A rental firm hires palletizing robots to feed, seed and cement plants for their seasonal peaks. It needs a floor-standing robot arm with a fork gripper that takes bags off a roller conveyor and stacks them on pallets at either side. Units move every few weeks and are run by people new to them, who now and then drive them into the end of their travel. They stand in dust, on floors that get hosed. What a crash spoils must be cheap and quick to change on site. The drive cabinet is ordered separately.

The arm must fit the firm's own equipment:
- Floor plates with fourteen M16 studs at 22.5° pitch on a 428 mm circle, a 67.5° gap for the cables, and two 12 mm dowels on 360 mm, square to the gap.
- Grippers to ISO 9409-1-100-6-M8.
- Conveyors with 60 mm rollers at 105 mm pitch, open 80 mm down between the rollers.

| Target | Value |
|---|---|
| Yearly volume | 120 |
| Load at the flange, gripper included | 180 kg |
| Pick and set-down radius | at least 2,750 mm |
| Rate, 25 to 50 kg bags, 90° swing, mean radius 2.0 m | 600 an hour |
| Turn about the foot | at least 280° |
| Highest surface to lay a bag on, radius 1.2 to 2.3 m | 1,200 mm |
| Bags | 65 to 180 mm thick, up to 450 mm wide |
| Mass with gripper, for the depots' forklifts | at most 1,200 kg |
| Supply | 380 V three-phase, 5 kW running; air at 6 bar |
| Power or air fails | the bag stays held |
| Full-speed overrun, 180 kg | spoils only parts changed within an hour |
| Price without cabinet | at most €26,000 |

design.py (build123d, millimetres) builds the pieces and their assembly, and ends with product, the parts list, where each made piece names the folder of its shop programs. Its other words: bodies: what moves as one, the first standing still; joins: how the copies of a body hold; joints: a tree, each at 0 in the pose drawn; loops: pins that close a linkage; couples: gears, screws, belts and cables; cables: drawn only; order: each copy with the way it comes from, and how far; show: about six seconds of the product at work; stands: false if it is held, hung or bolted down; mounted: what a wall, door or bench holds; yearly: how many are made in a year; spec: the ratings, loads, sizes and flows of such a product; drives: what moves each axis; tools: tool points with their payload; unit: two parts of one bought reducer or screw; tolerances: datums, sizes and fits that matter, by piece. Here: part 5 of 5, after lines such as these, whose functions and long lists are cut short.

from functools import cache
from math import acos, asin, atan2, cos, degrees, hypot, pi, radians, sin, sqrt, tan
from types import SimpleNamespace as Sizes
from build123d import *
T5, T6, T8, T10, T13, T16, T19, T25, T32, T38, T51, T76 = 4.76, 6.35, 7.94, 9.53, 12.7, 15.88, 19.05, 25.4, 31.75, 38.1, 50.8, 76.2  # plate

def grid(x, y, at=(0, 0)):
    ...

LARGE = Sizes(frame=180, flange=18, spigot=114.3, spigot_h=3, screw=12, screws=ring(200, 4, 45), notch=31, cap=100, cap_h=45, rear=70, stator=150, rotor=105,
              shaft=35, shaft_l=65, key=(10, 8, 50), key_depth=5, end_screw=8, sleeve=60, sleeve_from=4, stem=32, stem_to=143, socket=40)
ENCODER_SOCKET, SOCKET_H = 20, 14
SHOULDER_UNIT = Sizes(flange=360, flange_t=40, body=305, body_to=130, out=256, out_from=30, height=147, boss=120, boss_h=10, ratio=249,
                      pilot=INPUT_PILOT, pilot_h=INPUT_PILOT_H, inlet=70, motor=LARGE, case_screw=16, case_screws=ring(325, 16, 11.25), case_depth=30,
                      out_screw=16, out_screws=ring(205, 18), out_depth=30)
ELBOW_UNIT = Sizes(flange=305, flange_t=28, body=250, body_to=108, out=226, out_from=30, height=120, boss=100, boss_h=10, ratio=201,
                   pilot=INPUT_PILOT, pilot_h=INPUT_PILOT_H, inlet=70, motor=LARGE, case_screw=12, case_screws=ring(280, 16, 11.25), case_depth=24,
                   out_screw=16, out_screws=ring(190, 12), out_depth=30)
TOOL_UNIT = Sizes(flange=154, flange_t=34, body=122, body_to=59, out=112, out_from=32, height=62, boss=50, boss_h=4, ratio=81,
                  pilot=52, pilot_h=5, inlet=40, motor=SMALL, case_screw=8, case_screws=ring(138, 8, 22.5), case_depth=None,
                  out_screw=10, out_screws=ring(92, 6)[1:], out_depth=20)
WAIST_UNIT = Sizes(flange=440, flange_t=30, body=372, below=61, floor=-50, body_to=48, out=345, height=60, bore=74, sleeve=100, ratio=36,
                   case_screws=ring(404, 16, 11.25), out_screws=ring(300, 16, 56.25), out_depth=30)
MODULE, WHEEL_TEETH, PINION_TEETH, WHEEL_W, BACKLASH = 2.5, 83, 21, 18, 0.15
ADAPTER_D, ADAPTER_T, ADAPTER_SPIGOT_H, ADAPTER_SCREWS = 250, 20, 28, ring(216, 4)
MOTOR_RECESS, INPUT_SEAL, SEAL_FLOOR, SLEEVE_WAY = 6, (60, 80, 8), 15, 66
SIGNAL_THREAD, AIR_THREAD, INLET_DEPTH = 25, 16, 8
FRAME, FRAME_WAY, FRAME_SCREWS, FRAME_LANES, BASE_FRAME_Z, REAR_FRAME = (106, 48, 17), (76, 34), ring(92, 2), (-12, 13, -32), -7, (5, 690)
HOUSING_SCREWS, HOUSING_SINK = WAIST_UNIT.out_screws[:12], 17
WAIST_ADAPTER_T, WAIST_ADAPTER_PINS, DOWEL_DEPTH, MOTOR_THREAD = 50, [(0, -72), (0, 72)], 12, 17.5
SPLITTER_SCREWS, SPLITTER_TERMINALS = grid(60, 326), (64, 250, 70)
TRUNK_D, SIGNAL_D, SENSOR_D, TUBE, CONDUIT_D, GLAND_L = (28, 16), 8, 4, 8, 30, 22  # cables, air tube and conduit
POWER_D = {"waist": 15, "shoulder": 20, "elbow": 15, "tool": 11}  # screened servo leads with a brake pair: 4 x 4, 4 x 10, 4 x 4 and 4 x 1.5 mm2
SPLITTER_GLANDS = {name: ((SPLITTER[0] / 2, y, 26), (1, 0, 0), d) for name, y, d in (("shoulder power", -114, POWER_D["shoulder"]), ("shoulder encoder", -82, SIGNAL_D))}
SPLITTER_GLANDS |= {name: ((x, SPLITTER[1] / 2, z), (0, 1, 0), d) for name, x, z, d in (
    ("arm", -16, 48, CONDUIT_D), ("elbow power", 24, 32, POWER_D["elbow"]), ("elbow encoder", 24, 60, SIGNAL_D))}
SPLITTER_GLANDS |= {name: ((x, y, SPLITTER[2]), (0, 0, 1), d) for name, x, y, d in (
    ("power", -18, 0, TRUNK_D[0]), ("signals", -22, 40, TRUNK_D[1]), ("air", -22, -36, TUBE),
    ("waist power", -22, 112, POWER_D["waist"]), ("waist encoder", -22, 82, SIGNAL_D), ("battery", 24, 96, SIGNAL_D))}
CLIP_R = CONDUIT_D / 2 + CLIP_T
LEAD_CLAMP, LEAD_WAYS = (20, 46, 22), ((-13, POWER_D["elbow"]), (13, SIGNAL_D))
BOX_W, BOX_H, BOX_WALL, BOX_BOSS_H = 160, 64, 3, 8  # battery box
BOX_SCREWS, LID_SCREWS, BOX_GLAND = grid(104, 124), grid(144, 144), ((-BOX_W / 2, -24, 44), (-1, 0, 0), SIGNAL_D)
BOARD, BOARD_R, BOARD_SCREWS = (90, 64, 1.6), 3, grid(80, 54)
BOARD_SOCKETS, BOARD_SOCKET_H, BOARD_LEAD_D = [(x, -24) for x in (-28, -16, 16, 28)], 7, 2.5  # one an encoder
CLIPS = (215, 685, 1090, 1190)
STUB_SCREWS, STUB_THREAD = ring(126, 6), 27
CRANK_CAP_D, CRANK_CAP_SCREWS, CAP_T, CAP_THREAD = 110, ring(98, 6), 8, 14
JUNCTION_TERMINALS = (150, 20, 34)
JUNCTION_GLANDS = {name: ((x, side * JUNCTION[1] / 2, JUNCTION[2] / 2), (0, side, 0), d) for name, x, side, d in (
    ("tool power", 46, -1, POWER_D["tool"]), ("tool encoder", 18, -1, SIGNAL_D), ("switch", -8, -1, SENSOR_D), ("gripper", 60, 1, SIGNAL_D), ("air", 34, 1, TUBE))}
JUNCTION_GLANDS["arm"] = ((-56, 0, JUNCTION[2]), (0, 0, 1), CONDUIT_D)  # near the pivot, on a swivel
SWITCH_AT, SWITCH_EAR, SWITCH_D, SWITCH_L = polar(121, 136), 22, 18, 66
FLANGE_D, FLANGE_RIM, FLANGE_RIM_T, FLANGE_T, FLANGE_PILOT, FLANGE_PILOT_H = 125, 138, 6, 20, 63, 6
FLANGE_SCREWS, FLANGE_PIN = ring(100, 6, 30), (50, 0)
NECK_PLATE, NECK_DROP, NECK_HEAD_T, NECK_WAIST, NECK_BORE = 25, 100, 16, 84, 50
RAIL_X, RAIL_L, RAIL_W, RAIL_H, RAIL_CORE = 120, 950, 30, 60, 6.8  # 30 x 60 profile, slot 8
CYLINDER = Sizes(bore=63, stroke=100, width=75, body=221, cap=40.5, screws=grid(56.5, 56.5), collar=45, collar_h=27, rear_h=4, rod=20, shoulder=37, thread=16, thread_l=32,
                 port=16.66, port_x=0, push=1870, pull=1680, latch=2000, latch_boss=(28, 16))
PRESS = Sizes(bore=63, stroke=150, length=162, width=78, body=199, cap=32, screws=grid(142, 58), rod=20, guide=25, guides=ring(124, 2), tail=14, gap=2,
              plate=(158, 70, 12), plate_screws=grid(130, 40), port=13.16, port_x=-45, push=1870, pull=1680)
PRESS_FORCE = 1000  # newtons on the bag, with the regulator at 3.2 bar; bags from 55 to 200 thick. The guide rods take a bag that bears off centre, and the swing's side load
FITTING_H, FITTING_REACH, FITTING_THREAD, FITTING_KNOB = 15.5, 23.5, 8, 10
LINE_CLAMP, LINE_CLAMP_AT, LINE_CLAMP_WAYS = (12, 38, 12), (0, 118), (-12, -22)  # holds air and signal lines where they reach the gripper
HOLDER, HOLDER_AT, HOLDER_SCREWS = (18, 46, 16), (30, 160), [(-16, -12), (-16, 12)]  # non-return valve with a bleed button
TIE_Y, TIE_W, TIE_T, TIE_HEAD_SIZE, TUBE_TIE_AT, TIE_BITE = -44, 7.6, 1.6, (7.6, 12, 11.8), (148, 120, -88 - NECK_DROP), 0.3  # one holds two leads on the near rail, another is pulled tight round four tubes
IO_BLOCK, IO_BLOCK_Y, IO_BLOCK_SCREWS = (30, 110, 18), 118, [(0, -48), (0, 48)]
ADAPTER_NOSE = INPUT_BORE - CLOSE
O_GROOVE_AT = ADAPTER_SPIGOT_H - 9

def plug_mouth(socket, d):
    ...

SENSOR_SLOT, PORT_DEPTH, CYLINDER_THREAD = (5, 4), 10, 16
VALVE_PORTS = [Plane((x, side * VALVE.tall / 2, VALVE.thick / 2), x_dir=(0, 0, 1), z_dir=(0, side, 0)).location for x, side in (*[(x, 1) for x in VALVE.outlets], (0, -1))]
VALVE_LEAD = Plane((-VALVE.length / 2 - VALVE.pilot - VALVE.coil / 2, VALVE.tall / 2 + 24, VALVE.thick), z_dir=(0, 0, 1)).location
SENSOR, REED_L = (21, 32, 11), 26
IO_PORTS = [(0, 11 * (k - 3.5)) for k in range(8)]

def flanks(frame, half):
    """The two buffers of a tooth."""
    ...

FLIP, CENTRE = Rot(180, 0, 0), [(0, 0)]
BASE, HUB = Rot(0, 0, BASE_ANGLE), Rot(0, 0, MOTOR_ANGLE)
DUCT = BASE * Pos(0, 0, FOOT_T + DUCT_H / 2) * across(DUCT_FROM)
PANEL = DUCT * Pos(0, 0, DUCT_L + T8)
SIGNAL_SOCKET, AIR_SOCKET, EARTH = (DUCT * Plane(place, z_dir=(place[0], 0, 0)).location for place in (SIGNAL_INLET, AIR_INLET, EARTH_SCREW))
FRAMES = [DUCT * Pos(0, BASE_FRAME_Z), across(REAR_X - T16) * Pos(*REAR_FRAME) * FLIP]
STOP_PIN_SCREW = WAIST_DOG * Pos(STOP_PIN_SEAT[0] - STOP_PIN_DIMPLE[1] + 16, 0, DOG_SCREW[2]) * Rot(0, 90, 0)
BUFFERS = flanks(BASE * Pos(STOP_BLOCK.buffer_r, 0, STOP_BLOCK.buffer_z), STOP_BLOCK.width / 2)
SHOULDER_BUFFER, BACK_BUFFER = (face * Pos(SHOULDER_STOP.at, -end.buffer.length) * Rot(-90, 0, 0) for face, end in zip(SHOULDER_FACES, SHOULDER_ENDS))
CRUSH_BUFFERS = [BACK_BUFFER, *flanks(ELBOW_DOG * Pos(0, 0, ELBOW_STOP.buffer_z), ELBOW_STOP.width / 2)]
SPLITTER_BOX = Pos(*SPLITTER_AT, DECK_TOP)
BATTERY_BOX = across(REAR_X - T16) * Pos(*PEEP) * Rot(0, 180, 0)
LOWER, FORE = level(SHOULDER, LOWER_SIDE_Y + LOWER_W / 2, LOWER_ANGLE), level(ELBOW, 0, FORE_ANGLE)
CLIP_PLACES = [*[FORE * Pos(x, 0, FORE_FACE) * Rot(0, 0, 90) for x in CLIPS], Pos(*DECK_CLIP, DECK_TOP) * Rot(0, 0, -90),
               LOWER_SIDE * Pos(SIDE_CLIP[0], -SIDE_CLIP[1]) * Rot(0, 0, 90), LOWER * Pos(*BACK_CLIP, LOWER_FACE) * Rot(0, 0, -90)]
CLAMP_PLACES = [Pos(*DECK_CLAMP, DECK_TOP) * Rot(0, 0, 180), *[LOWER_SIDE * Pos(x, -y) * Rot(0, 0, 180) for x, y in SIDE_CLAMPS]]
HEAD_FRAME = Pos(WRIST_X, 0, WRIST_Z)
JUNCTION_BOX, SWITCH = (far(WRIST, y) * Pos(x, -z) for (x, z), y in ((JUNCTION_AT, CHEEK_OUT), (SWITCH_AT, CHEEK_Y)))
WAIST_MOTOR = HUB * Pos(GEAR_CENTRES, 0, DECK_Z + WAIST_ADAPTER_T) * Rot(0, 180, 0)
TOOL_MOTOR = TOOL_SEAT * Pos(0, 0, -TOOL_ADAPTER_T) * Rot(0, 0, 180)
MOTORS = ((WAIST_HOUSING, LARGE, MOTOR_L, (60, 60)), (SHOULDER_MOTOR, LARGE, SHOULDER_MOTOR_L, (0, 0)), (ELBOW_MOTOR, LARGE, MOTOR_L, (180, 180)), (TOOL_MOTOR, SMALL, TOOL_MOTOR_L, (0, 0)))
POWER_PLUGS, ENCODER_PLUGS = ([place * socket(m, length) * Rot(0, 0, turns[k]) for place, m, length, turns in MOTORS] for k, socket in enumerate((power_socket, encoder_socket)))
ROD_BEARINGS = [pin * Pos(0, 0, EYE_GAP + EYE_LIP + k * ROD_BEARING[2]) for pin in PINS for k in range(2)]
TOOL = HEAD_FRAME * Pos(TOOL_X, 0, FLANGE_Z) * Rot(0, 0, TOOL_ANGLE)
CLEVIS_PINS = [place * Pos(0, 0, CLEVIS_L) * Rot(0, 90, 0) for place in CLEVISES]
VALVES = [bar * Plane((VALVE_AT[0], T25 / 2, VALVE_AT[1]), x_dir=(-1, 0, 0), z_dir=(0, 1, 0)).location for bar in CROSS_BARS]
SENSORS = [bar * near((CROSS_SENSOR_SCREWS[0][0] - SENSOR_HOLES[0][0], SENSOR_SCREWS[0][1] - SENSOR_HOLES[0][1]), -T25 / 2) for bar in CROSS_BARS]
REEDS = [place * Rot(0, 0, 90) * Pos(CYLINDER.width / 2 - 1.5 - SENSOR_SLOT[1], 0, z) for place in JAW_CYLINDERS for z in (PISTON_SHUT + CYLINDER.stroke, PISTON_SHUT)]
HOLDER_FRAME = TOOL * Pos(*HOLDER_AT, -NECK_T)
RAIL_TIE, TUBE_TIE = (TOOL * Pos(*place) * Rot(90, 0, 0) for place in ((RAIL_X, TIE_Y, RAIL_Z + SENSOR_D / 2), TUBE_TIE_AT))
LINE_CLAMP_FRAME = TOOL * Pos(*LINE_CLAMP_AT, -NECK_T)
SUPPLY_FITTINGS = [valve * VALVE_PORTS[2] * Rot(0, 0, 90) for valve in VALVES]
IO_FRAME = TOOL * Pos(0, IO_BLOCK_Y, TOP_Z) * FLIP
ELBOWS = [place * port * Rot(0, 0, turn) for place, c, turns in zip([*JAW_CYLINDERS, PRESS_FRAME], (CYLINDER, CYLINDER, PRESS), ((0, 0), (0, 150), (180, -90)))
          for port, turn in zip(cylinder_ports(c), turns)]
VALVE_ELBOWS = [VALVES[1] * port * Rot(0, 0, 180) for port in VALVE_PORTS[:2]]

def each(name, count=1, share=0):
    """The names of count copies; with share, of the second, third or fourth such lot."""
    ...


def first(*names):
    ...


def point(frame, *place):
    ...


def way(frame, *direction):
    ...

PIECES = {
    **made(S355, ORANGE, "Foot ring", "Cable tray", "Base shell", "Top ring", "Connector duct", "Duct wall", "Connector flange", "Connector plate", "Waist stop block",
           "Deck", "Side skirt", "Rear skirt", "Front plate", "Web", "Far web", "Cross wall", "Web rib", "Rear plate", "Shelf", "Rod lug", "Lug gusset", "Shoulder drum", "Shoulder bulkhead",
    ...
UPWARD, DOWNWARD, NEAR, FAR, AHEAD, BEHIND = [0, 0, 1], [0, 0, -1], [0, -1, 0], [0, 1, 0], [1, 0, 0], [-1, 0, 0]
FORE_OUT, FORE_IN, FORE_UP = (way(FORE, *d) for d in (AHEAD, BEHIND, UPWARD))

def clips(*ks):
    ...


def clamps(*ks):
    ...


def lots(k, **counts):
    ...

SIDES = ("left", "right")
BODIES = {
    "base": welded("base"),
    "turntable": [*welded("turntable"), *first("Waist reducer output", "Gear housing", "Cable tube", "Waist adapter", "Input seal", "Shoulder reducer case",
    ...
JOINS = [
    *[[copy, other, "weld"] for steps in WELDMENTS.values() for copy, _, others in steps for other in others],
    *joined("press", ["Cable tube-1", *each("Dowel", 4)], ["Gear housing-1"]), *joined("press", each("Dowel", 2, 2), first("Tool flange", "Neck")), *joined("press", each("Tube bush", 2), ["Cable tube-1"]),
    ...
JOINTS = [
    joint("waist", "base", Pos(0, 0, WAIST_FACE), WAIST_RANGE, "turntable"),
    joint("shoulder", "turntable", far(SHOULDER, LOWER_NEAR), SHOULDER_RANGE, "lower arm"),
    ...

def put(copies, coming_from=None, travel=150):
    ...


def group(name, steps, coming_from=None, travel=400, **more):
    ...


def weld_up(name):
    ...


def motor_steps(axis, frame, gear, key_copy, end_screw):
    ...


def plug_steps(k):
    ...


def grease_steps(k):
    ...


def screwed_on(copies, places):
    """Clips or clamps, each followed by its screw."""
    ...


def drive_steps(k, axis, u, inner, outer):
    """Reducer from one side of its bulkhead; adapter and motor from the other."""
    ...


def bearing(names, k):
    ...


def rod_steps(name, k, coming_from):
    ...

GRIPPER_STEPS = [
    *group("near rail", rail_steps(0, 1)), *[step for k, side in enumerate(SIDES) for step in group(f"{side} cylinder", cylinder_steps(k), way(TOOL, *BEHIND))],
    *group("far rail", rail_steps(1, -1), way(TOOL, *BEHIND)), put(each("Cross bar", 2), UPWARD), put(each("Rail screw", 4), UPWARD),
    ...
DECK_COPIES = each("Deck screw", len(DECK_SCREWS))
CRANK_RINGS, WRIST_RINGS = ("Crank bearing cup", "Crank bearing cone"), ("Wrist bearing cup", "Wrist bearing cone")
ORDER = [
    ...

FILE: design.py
    put("Signal inlet-1", way(SIGNAL_SOCKET)), put(first("Air inlet", "Earth washer"), way(EARTH)), put("Earth screw-1", way(EARTH)),
    *group("hatch", [put("Connector plate-1"), put("Power inlet-1", way(DUCT)), put(each("Inlet screw", 4), way(DUCT))], way(DUCT)), put(each("Hatch screw", 4), way(DUCT)),
    *[put(copy, way(place), 20) for copy, place in zip(each("Buffer", 2), BUFFERS)],
    *group("waist reducer", [put(first("Waist reducer case", "Waist reducer output", "Waist centre gear")), put("Tube seal-1", DOWNWARD, 30)], UPWARD, 250),
    put(each("Waist case screw", len(WAIST_UNIT.case_screws)), UPWARD),
    *group("gear housing", [put("Gear housing-1"), put("Cable tube-1", UPWARD, 200), put("Tube bush-1", UPWARD, 30), put("Tube bush-2", DOWNWARD, 30),
                            put(each("Dowel", 4), UPWARD, 30), *grease_steps(0)], UPWARD), put(each("Gear housing screw", len(HOUSING_SCREWS)), UPWARD),
    *group("turntable", [*weld_up("turntable"), put("Stop pin-1", DOWNWARD), put("Stop pin screw-1", way(STOP_PIN_SCREW), 25)], UPWARD),
    put(DECK_COPIES[:2] + DECK_COPIES[6:], UPWARD, 700),  # the other four have 480 mm for the driver under the shelf
    *[{**put(copies), "path": [[0, 0, 250], [0, side * 400, 0]]} for copies, side in ((DECK_COPIES[2:4], 1), (DECK_COPIES[4:6], -1))],
    *group("waist motor", [*motor_steps("Waist", WAIST_MOTOR, "Waist pinion", "Motor key-1", "Input gear screw-1"),
                           *group("waist adapter", [put("Waist adapter-1"), put("Input seal-1", UPWARD, 30)], DOWNWARD)], path=[[0, 0, 120], [0, 400, 0]]),
    put(each("Waist motor screw", 4), UPWARD, 700), *plug_steps(0), put("Cable frame-2", BEHIND), put(each("Cable frame screw", 2, 1), BEHIND),
    *screwed_on(clips(4), CLIP_PLACES[4:]), *screwed_on(clamps(0), CLAMP_PLACES),
    put("Distribution box-1", BEHIND), put(each("Box screw", 4), UPWARD, 100), put("Battery box-1", BEHIND), put(each("Box screw", 4, 1), BEHIND),
    put("Battery board-1", BEHIND), put(each("Board screw", 4), BEHIND), put("Battery box lid-1", BEHIND), put(each("Lid screw", 4), BEHIND),
    put("Shoulder buffer-1", way(SHOULDER_BUFFER), 20), put("Crush buffer-1", way(BACK_BUFFER), 20), *drive_steps(0, "Shoulder", SHOULDER_UNIT, FAR, NEAR),
    *group("lower arm", [*weld_up("lower arm"), *screwed_on(clips(5, 6), CLIP_PLACES[5:]), *screwed_on(clamps(1, 2, 3), CLAMP_PLACES[1:])], FAR),
    put(each("Hub screw", len(SHOULDER_UNIT.out_screws)), FAR, 250), *drive_steps(1, "Elbow", ELBOW_UNIT, NEAR, FAR),
    *group("forearm", [*weld_up("forearm"), *[step for k, side in enumerate((NEAR, FAR)) for step in (put(bearing(WRIST_RINGS, k), side), put(each("Wrist seal", 1, k), side))],
                       *[put(copy, way(place), 20) for copy, place in zip(each("Crush buffer", 3)[1:], CRUSH_BUFFERS[1:])], put("Grease nipple-5", FORE_OUT, 60), *screwed_on(clips(0, 1, 2, 3), CLIP_PLACES)], NEAR),
    put(each("Forearm screw", len(ELBOW_UNIT.out_screws)), NEAR), put("Stub shaft-1", NEAR), put(each("Stub screw", len(STUB_SCREWS)), NEAR),
    *group("crank", [*weld_up("crank"), put(bearing(CRANK_RINGS, 0), FAR), put("Crank seal-1", FAR), put(bearing(CRANK_RINGS, 1), NEAR)], NEAR),
    put("Stub locknut-1", NEAR), put("Crank cap-1", NEAR), put(each("Crank cap screw", len(CRANK_CAP_SCREWS)), NEAR), *rod_steps("rear rod", 0, NEAR),
    *group("wrist", [*weld_up("wrist"), put(first("Tool reducer case", "Tool reducer output"), UPWARD, 400),
                     *group("tool adapter", [put("Tool adapter-1"), put("Tool seal-1", UPWARD, 30)], UPWARD), put(each("Tool case screw", len(TOOL_UNIT.case_screws)), UPWARD, 400),
                     *group("tool motor", motor_steps("Tool", TOOL_MOTOR, "Tool input gear", "Tool motor key-1", "Tool gear screw-1"), UPWARD),
                     put(each("Tool motor screw", 4), UPWARD, 400), *plug_steps(3), *grease_steps(3),
                     put(first("Junction box", "Limit switch"), FAR), put([*each("Junction box screw", 2), "Switch nut-1"], FAR),
                     put("Tool flange-1", DOWNWARD), put(each("Flange screw", len(TOOL_UNIT.out_screws)), DOWNWARD)], AHEAD),
    put("Wrist shaft-1", NEAR, 250), *group("pivot cap", [put("Pivot cap-1"), put("Pivot shim-1", NEAR, 60)], FAR, 150), put(each("Pivot cap screw", 4) + ["Pivot screw-1"], FAR), *rod_steps("front rod", 1, FORE_UP),
    put("Dowel-5", DOWNWARD, 30), put("Neck-1", DOWNWARD), put(each("Neck screw", 6), DOWNWARD), put("Dowel-6", DOWNWARD, 30),
    *group("gripper", GRIPPER_STEPS, DOWNWARD), put(each("Top plate washer", 4), DOWNWARD, 500), put(each("Top plate screw", 4), DOWNWARD, 500),
]


# ---------------------------------------------------------------- cables and tubes
def via(body, frame, *places):
    return [(body, (frame * Pos(*place)).position, None) for place in places]


def through(body, frame, *direction):
    return [(body, frame.position, Vector(way(frame, *direction)))]


def cable_end(body, frame, depth=0):
    """frame: its z points out of the plug or gland; depth: from a gland's mouth to its terminal."""
    return [(body, frame * Pos(0, 0, z)) for z in sorted({-depth, 0})]


def cable(d, start, stops, end, finish="black rubber"):
    stops = [*[stop for at in cable_end(*start) for stop in through(*at)], *stops, *[stop for at in cable_end(*end)[::-1] for stop in through(*at, *DOWNWARD)]]
    ways = [given or ((place - stops[k - 1][1]).normalized() + (stops[k + 1][1] - place).normalized()).normalized() for k, (_, place, given) in enumerate(stops)]
    return {"d": d, "finish": finish, "through": [[body, [round(v, 1) for v in place], [round(v, 3) for v in heading]] for (body, place, _), heading in zip(stops, ways)]}


def gland_mouth(body, frame, gland_sizes):
    place, axis, _ = gland_sizes
    return body, frame * Plane(place, z_dir=axis).location * Pos(0, 0, GLAND_L)


def terminal(body, frame, gland_sizes, block):
    place, axis, _ = gland_sizes
    face = Vector(block[0] / 2, block[1] / 2, block[2]).dot(Vector(*map(abs, axis)))
    return *gland_mouth(body, frame, gland_sizes), GLAND_L + Vector(place).dot(Vector(axis)) - face


def splitter(name):
    return terminal("turntable", SPLITTER_BOX, SPLITTER_GLANDS[name], SPLITTER_TERMINALS)


def junction(name):
    return terminal("wrist", JUNCTION_BOX, JUNCTION_GLANDS[name], JUNCTION_TERMINALS)


def motor_leads(axis, k, body, source, power_stops, encoder_stops):
    return [cable(POWER_D[axis], (body, plug_mouth(POWER_PLUGS[k], MOTORS[k][1].socket)), power_stops, source(f"{axis} power")),
            cable(SIGNAL_D, (body, plug_mouth(ENCODER_PLUGS[k], ENCODER_SOCKET)), encoder_stops, source(f"{axis} encoder"))]


def held(body, frame, length, direction):
    """Both ends of a straight way through a frame, tube or clamp."""
    return [stop for side in (-1, 1) for stop in through(body, frame * Pos(Vector(direction) * side * length / 2), *direction)]


def trunk(k, inlet, name, in_duct, over_tray, in_base, lane, in_column, to_box, finish="black rubber"):
    """From an inlet through both cable frames. Between them nothing grips it, and it twists over that whole length."""
    grips = [held(body, frame * Pos(FRAME_LANES[k], 0, (FRAME[2] - wall) / 2), FRAME[2] + wall, direction)
             for body, frame, wall, direction in zip(("base", "turntable"), FRAMES, (T6, T16), (DOWNWARD, UPWARD))]
    upright = [stop for body, z in zip(("base", "turntable"), TRUNK_UPRIGHT) for stop in through(body, BASE * Pos(*lane, z))]
    stops = [*via("base", DUCT, *in_duct), *grips[0], *through("base", BASE * Pos(*over_tray), *BEHIND), *via("base", BASE, *in_base), *upright,
             *via("turntable", WORLD, *in_column), *grips[1], *via("turntable", WORLD, *to_box)]
    return cable((*TRUNK_D, TUBE)[k], ("base", inlet * FLIP), stops, splitter(name), finish)


def down_the_arm(k, from_plug, loop, on_deck):
    """One of the elbow's leads: clamped along the lower arm's far side, then free past the shoulder's axis to the clamp on the deck."""
    ways = [place * Pos(0, LEAD_WAYS[k][0], LEAD_CLAMP[2] / 2) for place in CLAMP_PLACES]
    return [*via("lower arm", LOWER, *from_plug), *[stop for place in ways[:0:-1] for stop in through("lower arm", place, *AHEAD)],
            *via("turntable", WORLD, *loop), *through("turntable", ways[0], *AHEAD), *via("turntable", WORLD, *on_deck)]


def clipped(body, k, direction):
    return through(body, CLIP_PLACES[k] * Pos(0, 0, CLIP_R), *direction)


def battery_lead(socket, lane, *places):
    """One pair of the battery cable, from its plug on the board to where the sheath begins."""
    start = BATTERY_BOX * Pos(*socket, BOX_WALL + BOX_BOSS_H + BOARD[2] + BOARD_SOCKET_H)
    return cable(BOARD_LEAD_D, ("turntable", start), via("turntable", BATTERY_BOX, *places), ("turntable", BOX_OUTLET * Pos(*lane) * FLIP), "red plastic")


def mouth(body, place, side=1):
    return body, place * Pos(side * FITTING_REACH, 0, FITTING_H) * Rot(0, side * 90, 0)


def on_gripper(*places):
    return via("gripper", TOOL * Pos(0, 0, -NECK_DROP), *places)


def tube(start, stops, end):
    return cable(TUBE, start, stops, end, TUBE_COLOUR)


def tee(port, side):
    return mouth("gripper", VALVES[0] * VALVE_PORTS[port], side)


def bundled(k, direction):
    return held("gripper", TUBE_TIE * Pos(*grid(TUBE, TUBE)[k]), TIE_W, direction)


def on_near_rail(side):
    return through("gripper", RAIL_TIE * Pos(side * SENSOR_D, RAIL_H / 2), *DOWNWARD)


def lead(start, stops, port):
    x, y = IO_PORTS[port]
    return cable(SENSOR_D, start, stops, ("gripper", IO_FRAME * Pos(x + 8 * (-1) ** port, y, IO_BLOCK[2] + 4)))


def bight(k, *places):
    """The slack that a line winds round the neck when the tool turns half a turn either way."""
    hanging = junction(("air", "gripper")[k])[1] * Pos(0, 0, NECK_DROP)  # straight down from its gland, beside the waist
    return [*through("wrist", hanging), *on_gripper(*places), *through("gripper", LINE_CLAMP_FRAME * Pos(0, LINE_CLAMP_WAYS[k], LINE_CLAMP[2] / 2), *AHEAD)]


WORLD, TUBE_COLOUR, TRUNK_UPRIGHT = Pos(), "#e8b84a plastic", (125, 560)
BOX_OUTLET, BOX_LANES = BATTERY_BOX * Plane(BOX_GLAND[0], z_dir=BOX_GLAND[1]).location * Pos(0, 0, -12), grid(BOARD_LEAD_D, BOARD_LEAD_D)
PORTS = [mouth(body, place) for body, place in zip(["left cylinder"] * 2 + ["right cylinder"] * 2 + ["gripper"] * 2, ELBOWS)]
REED_ENDS = [(f"{SIDES[k // 2]} cylinder", place * Pos(SENSOR_SLOT[1] + 1, 0, 0) * Rot(0, 90, 0)) for k, place in enumerate(REEDS)]
SENSOR_ENDS = [("gripper", place * Pos(SENSOR[0] / 2, 0, SENSOR[2] / 2) * Rot(0, 90, 0)) for place in SENSORS]
HOLDER_ENDS = [("gripper", place) for place in flanks(HOLDER_FRAME * Pos(0, 0, HOLDER[2] / 2), HOLDER[1] / 2)]
CABLES = [
    trunk(0, PANEL * Pos(FRAME_LANES[0], -5, T6 - 18), "power", [], (82, -8, 25), [(15, -6, 53)], (-14, -6), [(2, 0, 630), (-40, 0, 673), (-110, -5, 690)], [(-305, -7, 675), (-341, -5, 635), (-355, 0, 560), (-335, 0, 460)]),
    trunk(1, SIGNAL_SOCKET * Pos(0, 0, -INLET_DEPTH), "signals", [(41, -7, 69), (20, -7, 48)], (85, 18, 28), [(18, 16, 52)], (0, 20), [(-60, 5, 650), (-140, 20, 685)], [(-345, 30, 610)]),
    trunk(2, AIR_SOCKET * Pos(0, 0, -INLET_DEPTH), "air", [(-40, -5, 60)], (75, -30, 30), [(13, -26, 48)], (15, -18), [(-70, -30, 684)], [(-340, -25, 610)], TUBE_COLOUR),
    *motor_leads("waist", 0, "turntable", splitter, via("turntable", WORLD, (-255, 160, 525), (-325, 120, 470)), via("turntable", WORLD, (-230, 140, 565), (-315, 100, 495))),
    *motor_leads("shoulder", 1, "turntable", splitter, via("turntable", WORLD, (20, -375, 450), (-55, -315, 345), (-100, -220, 275)),
                 via("turntable", WORLD, (50, -410, 470), (-40, -315, 335), (-85, -202, 270))),
    *motor_leads("elbow", 2, "lower arm", splitter, down_the_arm(0, [(1141, 130, -96), (1085, 120, -110), (985, 100, -60)], [(220, 315, 595), (25, 285, 360)], [(-255, 230, 280)]),
                 down_the_arm(1, [(1155, 170, -85), (1045, 110, -35)], [(210, 302, 595), (29, 265, 345)], [(-260, 210, 290)])),
    # the conduit is gripped in each clip, and hangs in a free loop across shoulder, elbow and wrist
    cable(CONDUIT_D, splitter("arm"),
          [*via("turntable", WORLD, (-280, 260, 290)), *clipped("turntable", 4, FAR), *via("turntable", WORLD, (45, 315, 400), (145, 400, 610)), *clipped("lower arm", 5, NEAR), *via("lower arm", LOWER, (439, 95, 140)),
           *clipped("lower arm", 6, FAR), *via("lower arm", LOWER, (850, 40, 268), (1050, 135, 375), (1310, 35, 330)), *via("forearm", FORE, (-105, 85, 175), (40, 15, 163)),
           *[stop for k in range(len(CLIPS)) for stop in clipped("forearm", k, NEAR)], *via("wrist", HEAD_FRAME, (80, 10, 140), (215, 140, 200), (210, 254, 176), (163, 298, 105), (115, 263, 35))], junction("arm")),
    *motor_leads("tool", 3, "wrist", junction, via("wrist", HEAD_FRAME, (212, 113, 109)), []),
    cable(SENSOR_D, ("wrist", SWITCH * Pos(0, 0, SWITCH_L)), via("wrist", HEAD_FRAME, (-60, 175, 90), (105, 140, 105)), junction("switch")),
    cable(SIGNAL_D, ("turntable", BOX_OUTLET), through(*gland_mouth("turntable", BATTERY_BOX, BOX_GLAND)), splitter("battery")),
    battery_lead(BOARD_SOCKETS[0], BOX_LANES[0], (-35, -15, 40)), battery_lead(BOARD_SOCKETS[1], BOX_LANES[1], (-25, -25, 40)),
    battery_lead(BOARD_SOCKETS[2], BOX_LANES[2], (-5, -20, 45)), battery_lead(BOARD_SOCKETS[3], BOX_LANES[3], (-10, -10, 59)),
    tube(junction("air"), [*bight(0, (-180, 140, -15), (-185, 250, -5), (-100, 215, -15), (-55, 130, -19)), *on_gripper((20, 114, -18))], HOLDER_ENDS[0]),
    tube(HOLDER_ENDS[1], on_gripper((35, 240, -13), (30, 260, -44), (35, 243, -85)), mouth("gripper", SUPPLY_FITTINGS[1], -1)),
    tube(mouth("gripper", SUPPLY_FITTINGS[1]), [*on_gripper((155, 214, -105)), *bundled(0, UPWARD), *on_gripper((80, 68, -93), (-75, 60, -90), (-91, 0, -100), (-118, -98, -93), (-196, -182, -130))], mouth("gripper", SUPPLY_FITTINGS[0])),
    tube(tee(1, 1), on_gripper((-24, -316, -60)), PORTS[0]), tube(tee(0, 1), on_gripper((-55, -395, -55)), PORTS[1]),
    tube(tee(1, -1), [*on_gripper((-75, -110, -70), (-107, 10, -83), (-60, 60, -71), (85, 68, -72)), *bundled(1, DOWNWARD), *on_gripper((141, 225, -90), (145, 285, -70))], PORTS[2]),
    tube(tee(0, -1), [*on_gripper((-65, -110, -55), (-98, -8, -88), (-56, 72, -80), (95, 50, -85)), *bundled(2, DOWNWARD), *on_gripper((190, 215, -95), (140, 440, -90), (95, 590, -80))], PORTS[3]),
    tube(mouth("gripper", VALVE_ELBOWS[1]), on_gripper((75, 140, -64), (50, 70, -126)), PORTS[4]), tube(mouth("gripper", VALVE_ELBOWS[0]), [*on_gripper((150, 145, -78)), *bundled(3, UPWARD), *on_gripper((125, 60, -60))], PORTS[5]),
    cable(SIGNAL_D, junction("gripper"), [*bight(1, (-220, 135, -24), (-200, 25, -35), (-125, 30, -20), (-60, 80, -20)), *on_gripper((95, 65, -25), (100, 115, -57))],
          ("gripper", IO_FRAME * Pos(IO_BLOCK[0] / 2, 0, IO_BLOCK[2] / 2) * Rot(0, 90, 0))),
    lead(("gripper", VALVES[0] * VALVE_LEAD), on_gripper((-165, -240, -130), (-180, -190, -65), (-135, -115, -80), (-115, 45, -95), (-25, 80, -90)), 7),
    lead(("gripper", VALVES[1] * VALVE_LEAD), on_gripper((160, 265, -45), (170, 205, -70), (120, 165, -80), (25, 155, -90)), 0),
    lead(SENSOR_ENDS[0], on_gripper((-126, -165, -93), (-130, 30, -98), (-25, 100, -95)), 5), lead(SENSOR_ENDS[1], on_gripper((95, 165, -90), (30, 135, -95)), 2),
    lead(REED_ENDS[0], [*on_gripper((60, -395, -45), (140, -220, -90)), *on_near_rail(-1), *on_gripper((98, 60, -98), (25, 83, -100))], 6),
    lead(REED_ENDS[1], [*on_gripper((55, -470, -60), (145, -220, -85)), *on_near_rail(1), *on_gripper((95, 76, -100), (30, 108, -105))], 4),
    lead(REED_ENDS[2], on_gripper((-50, 400, -60), (-145, 210, -90), (-30, 150, -95)), 1), lead(REED_ENDS[3], on_gripper((-65, 465, -65), (-150, 210, -95), (-30, 130, -90)), 3),
]

product = {
    "name": "Four-axis bag palletizing robot arm with fork gripper",
    "yearly": 120,
    "pieces": PIECES,
    "bodies": BODIES,
    "joins": JOINS,
    "joints": JOINTS,
    "loops": [{"between": ["rear rod", "crank"], "at": point(ROD_BEARINGS[3]), "axis": FAR}, {"between": ["front rod", "wrist"], "at": point(ROD_BEARINGS[7]), "axis": FAR},
              *[{"between": [f"{side} piston", f"{side} jaw"], "at": point(pin), "axis": way(pin)} for side, pin in zip(SIDES, CLEVIS_PINS)]],
    "couples": [{"follows": "centre gear", "drive": "waist", "ratio": -WAIST_UNIT.ratio, "between": first("Waist centre gear", "Waist reducer output"), "unit": True},
                {"follows": "waist rotor", "drive": "centre gear", "ratio": -WHEEL_TEETH / PINION_TEETH, "between": first("Waist pinion", "Waist centre gear")},
                *[{"follows": f"{axis.lower()} rotor", "drive": axis.lower(), "ratio": u.ratio, "between": first(f"{axis} input gear", f"{axis} reducer output"), "unit": True}
                  for axis, u in (("Shoulder", SHOULDER_UNIT), ("Elbow", ELBOW_UNIT), ("Tool", TOOL_UNIT))]],
    # The motors give 48 x 249 x 0.8 = 9,560 N m at the shoulder and 28 x 201 x 0.8 = 4,500 at the elbow; "rated" is the reducers' lasting torque, as large as the drums take.
    # With no balancer, 180 kg with the gripper asks 10,000 N m of the shoulder at full reach, over its rating and under its peak, and 3,700 of the elbow.
    # Load diagram, kept by the controller: the shoulder's rating lasts to a radius of 2.3 m with 180 kg, to 2.6 m with the 77 kg gripper and a 50 kg bag, and to 3.0 m with the gripper alone.
    # Farther out, to 3.1 m, loads are only picked and set down, so that the mean over a cycle stays within the rating; at rest there the motor holds 180 kg with 40 of its 48 N m.
    # The shoulder lifts at full speed up to 4,900 N m, and at half speed at 10,000, which is its motor's 7.5 kW. The brakes hold 19,900 and 10,000.
    "drives": [*[{"joint": axis.lower(), "by": first(f"{axis} motor stator", f"{axis} motor rotor"), "rated": rated, "peak": peak, "speed": speed, "brake": True}
                 for axis, rated, peak, speed in (("Waist", 3100, 7800, 100), ("Shoulder", 7000, 17500, 70), ("Elbow", 4200, 10500, 85), ("Tool", 410, 1030, 200))],
               *[{"joint": f"{side} stroke", "by": lots(k, Jaw_cylinder=1, Jaw_cylinder_rod=1), "rated": CYLINDER.pull, "peak": CYLINDER.push, "speed": 250} for k, side in enumerate(SIDES)],
               {"joint": "press", "by": first("Press cylinder", "Press cylinder rod"), "rated": PRESS_FORCE, "peak": PRESS.pull, "speed": 250}],
    "tools": [{"on": "Tool flange-1", "at": point(TOOL), "payload_kg": 180}],  # gripper included
    # Supply, from the cabinet, which holds the isolator, a breaker for each drive and for the fused 24 V supply, the four drives, and the safety relay
    # with which stop buttons, fence door and the wrist's switch cut the drives and drop the brakes:
    #   motor rails, 3 x 380 V from each drive: shoulder 26 A (65 peak) on 10 mm2, waist and elbow 17 A (42 peak) on 4 mm2, tool 5 A (14 peak) on 1.5 mm2;
    #   power inlet (70 A), power trunk, distribution box (76 A), each motor's power lead and plug (75 A; the tool's 28 A)
    #   brakes, 24 V 1.3 A each from the drives' brake outputs: in the same leads
    #   earth: to each motor in its power lead, and so to its link; to the boxes by the earth bar; to the base by its own wire under the earth screw
    #   encoders, 5 V 0.2 A each from the drives' encoder inputs: signal inlet, signal trunk, each motor's encoder lead; 3.6 V standby from the fused battery board by its own lead
    #   the wrist's switch, 24 V 0.1 A, two channels to the safety relay: junction box, conduit, signal trunk
    #   gripper, 24 V 1 A from the input and output board: signal trunk, conduit, junction box, connection block; four outputs to the valves, six inputs from reed switches and light sensors
    #   air, 6 bar through the cabinet's filter, lockable dump valve and pressure switch, whose input holds the cycle below 5.5 bar: air inlet, conduit, junction box, holding valve,
    #   supply tee, valves, cylinders, and out through throttle silencers. Both valves are bistable and stand behind the holding valve, and shut jaws are latched,
    #   so jaws and press keep the bag when power or air fails; the holding valve's button bleeds them
    "cables": CABLES,
    "order": ORDER,
    "show": [{"move": {"shoulder": -5, "elbow": 3}, "seconds": 0.5},
             {"move": {"left stroke": -CYLINDER.stroke, "right stroke": -CYLINDER.stroke, "press": 100}, "seconds": 0.7},
             {"move": {"shoulder": -30, "elbow": -5}, "seconds": 1},
             {"move": {"waist": 100, "tool": 90, "shoulder": -10, "elbow": -25}, "seconds": 1.4},
             {"move": {"shoulder": 10, "elbow": -22}, "seconds": 0.7},
             {"move": {"left stroke": 0, "right stroke": 0, "press": 0}, "seconds": 0.5},
             {"move": {"waist": 0, "tool": 0, "shoulder": 0, "elbow": 0}, "seconds": 1.5}],
    "tolerances": {
        "Tool flange": {"general": "ISO 2768-mK", "datums": [[0, FLANGE_D / 2 - 4, 0], [FLANGE_PILOT / 2, 0, FLANGE_PILOT_H / 2]],
                        "features": [{"at": [FLANGE_PILOT / 2, 0, FLANGE_PILOT_H / 2], "size": "H7"}, {"at": [*FLANGE_PIN, DOWEL_DEPTH / 2], "size": "H7", "position": 0.05}]},
        "Motor adapter": {"general": "ISO 2768-mK", "datums": [[ADAPTER_D / 2 - 4, 0, 0], [ADAPTER_NOSE / 2, 0, O_GROOVE_AT / 2]],
                          "features": [{"at": [ADAPTER_NOSE / 2, 0, O_GROOVE_AT / 2], "size": "js6"},
                                       {"at": [LARGE.spigot / 2, 0, MOTOR_RECESS / 2 - ADAPTER_T], "size": "H6", "position": 0.02}]},
        "together": [["Gear housing", "Waist adapter"], ["Gear housing", "Deck"]]},  # reamed through both at assembly; each program reams its own piece
    "stands": False,
    "mounted": ["Foot ring-1"],
    "spec": {"grams": 1070000, "volts": 380, "watts": 5000},
}
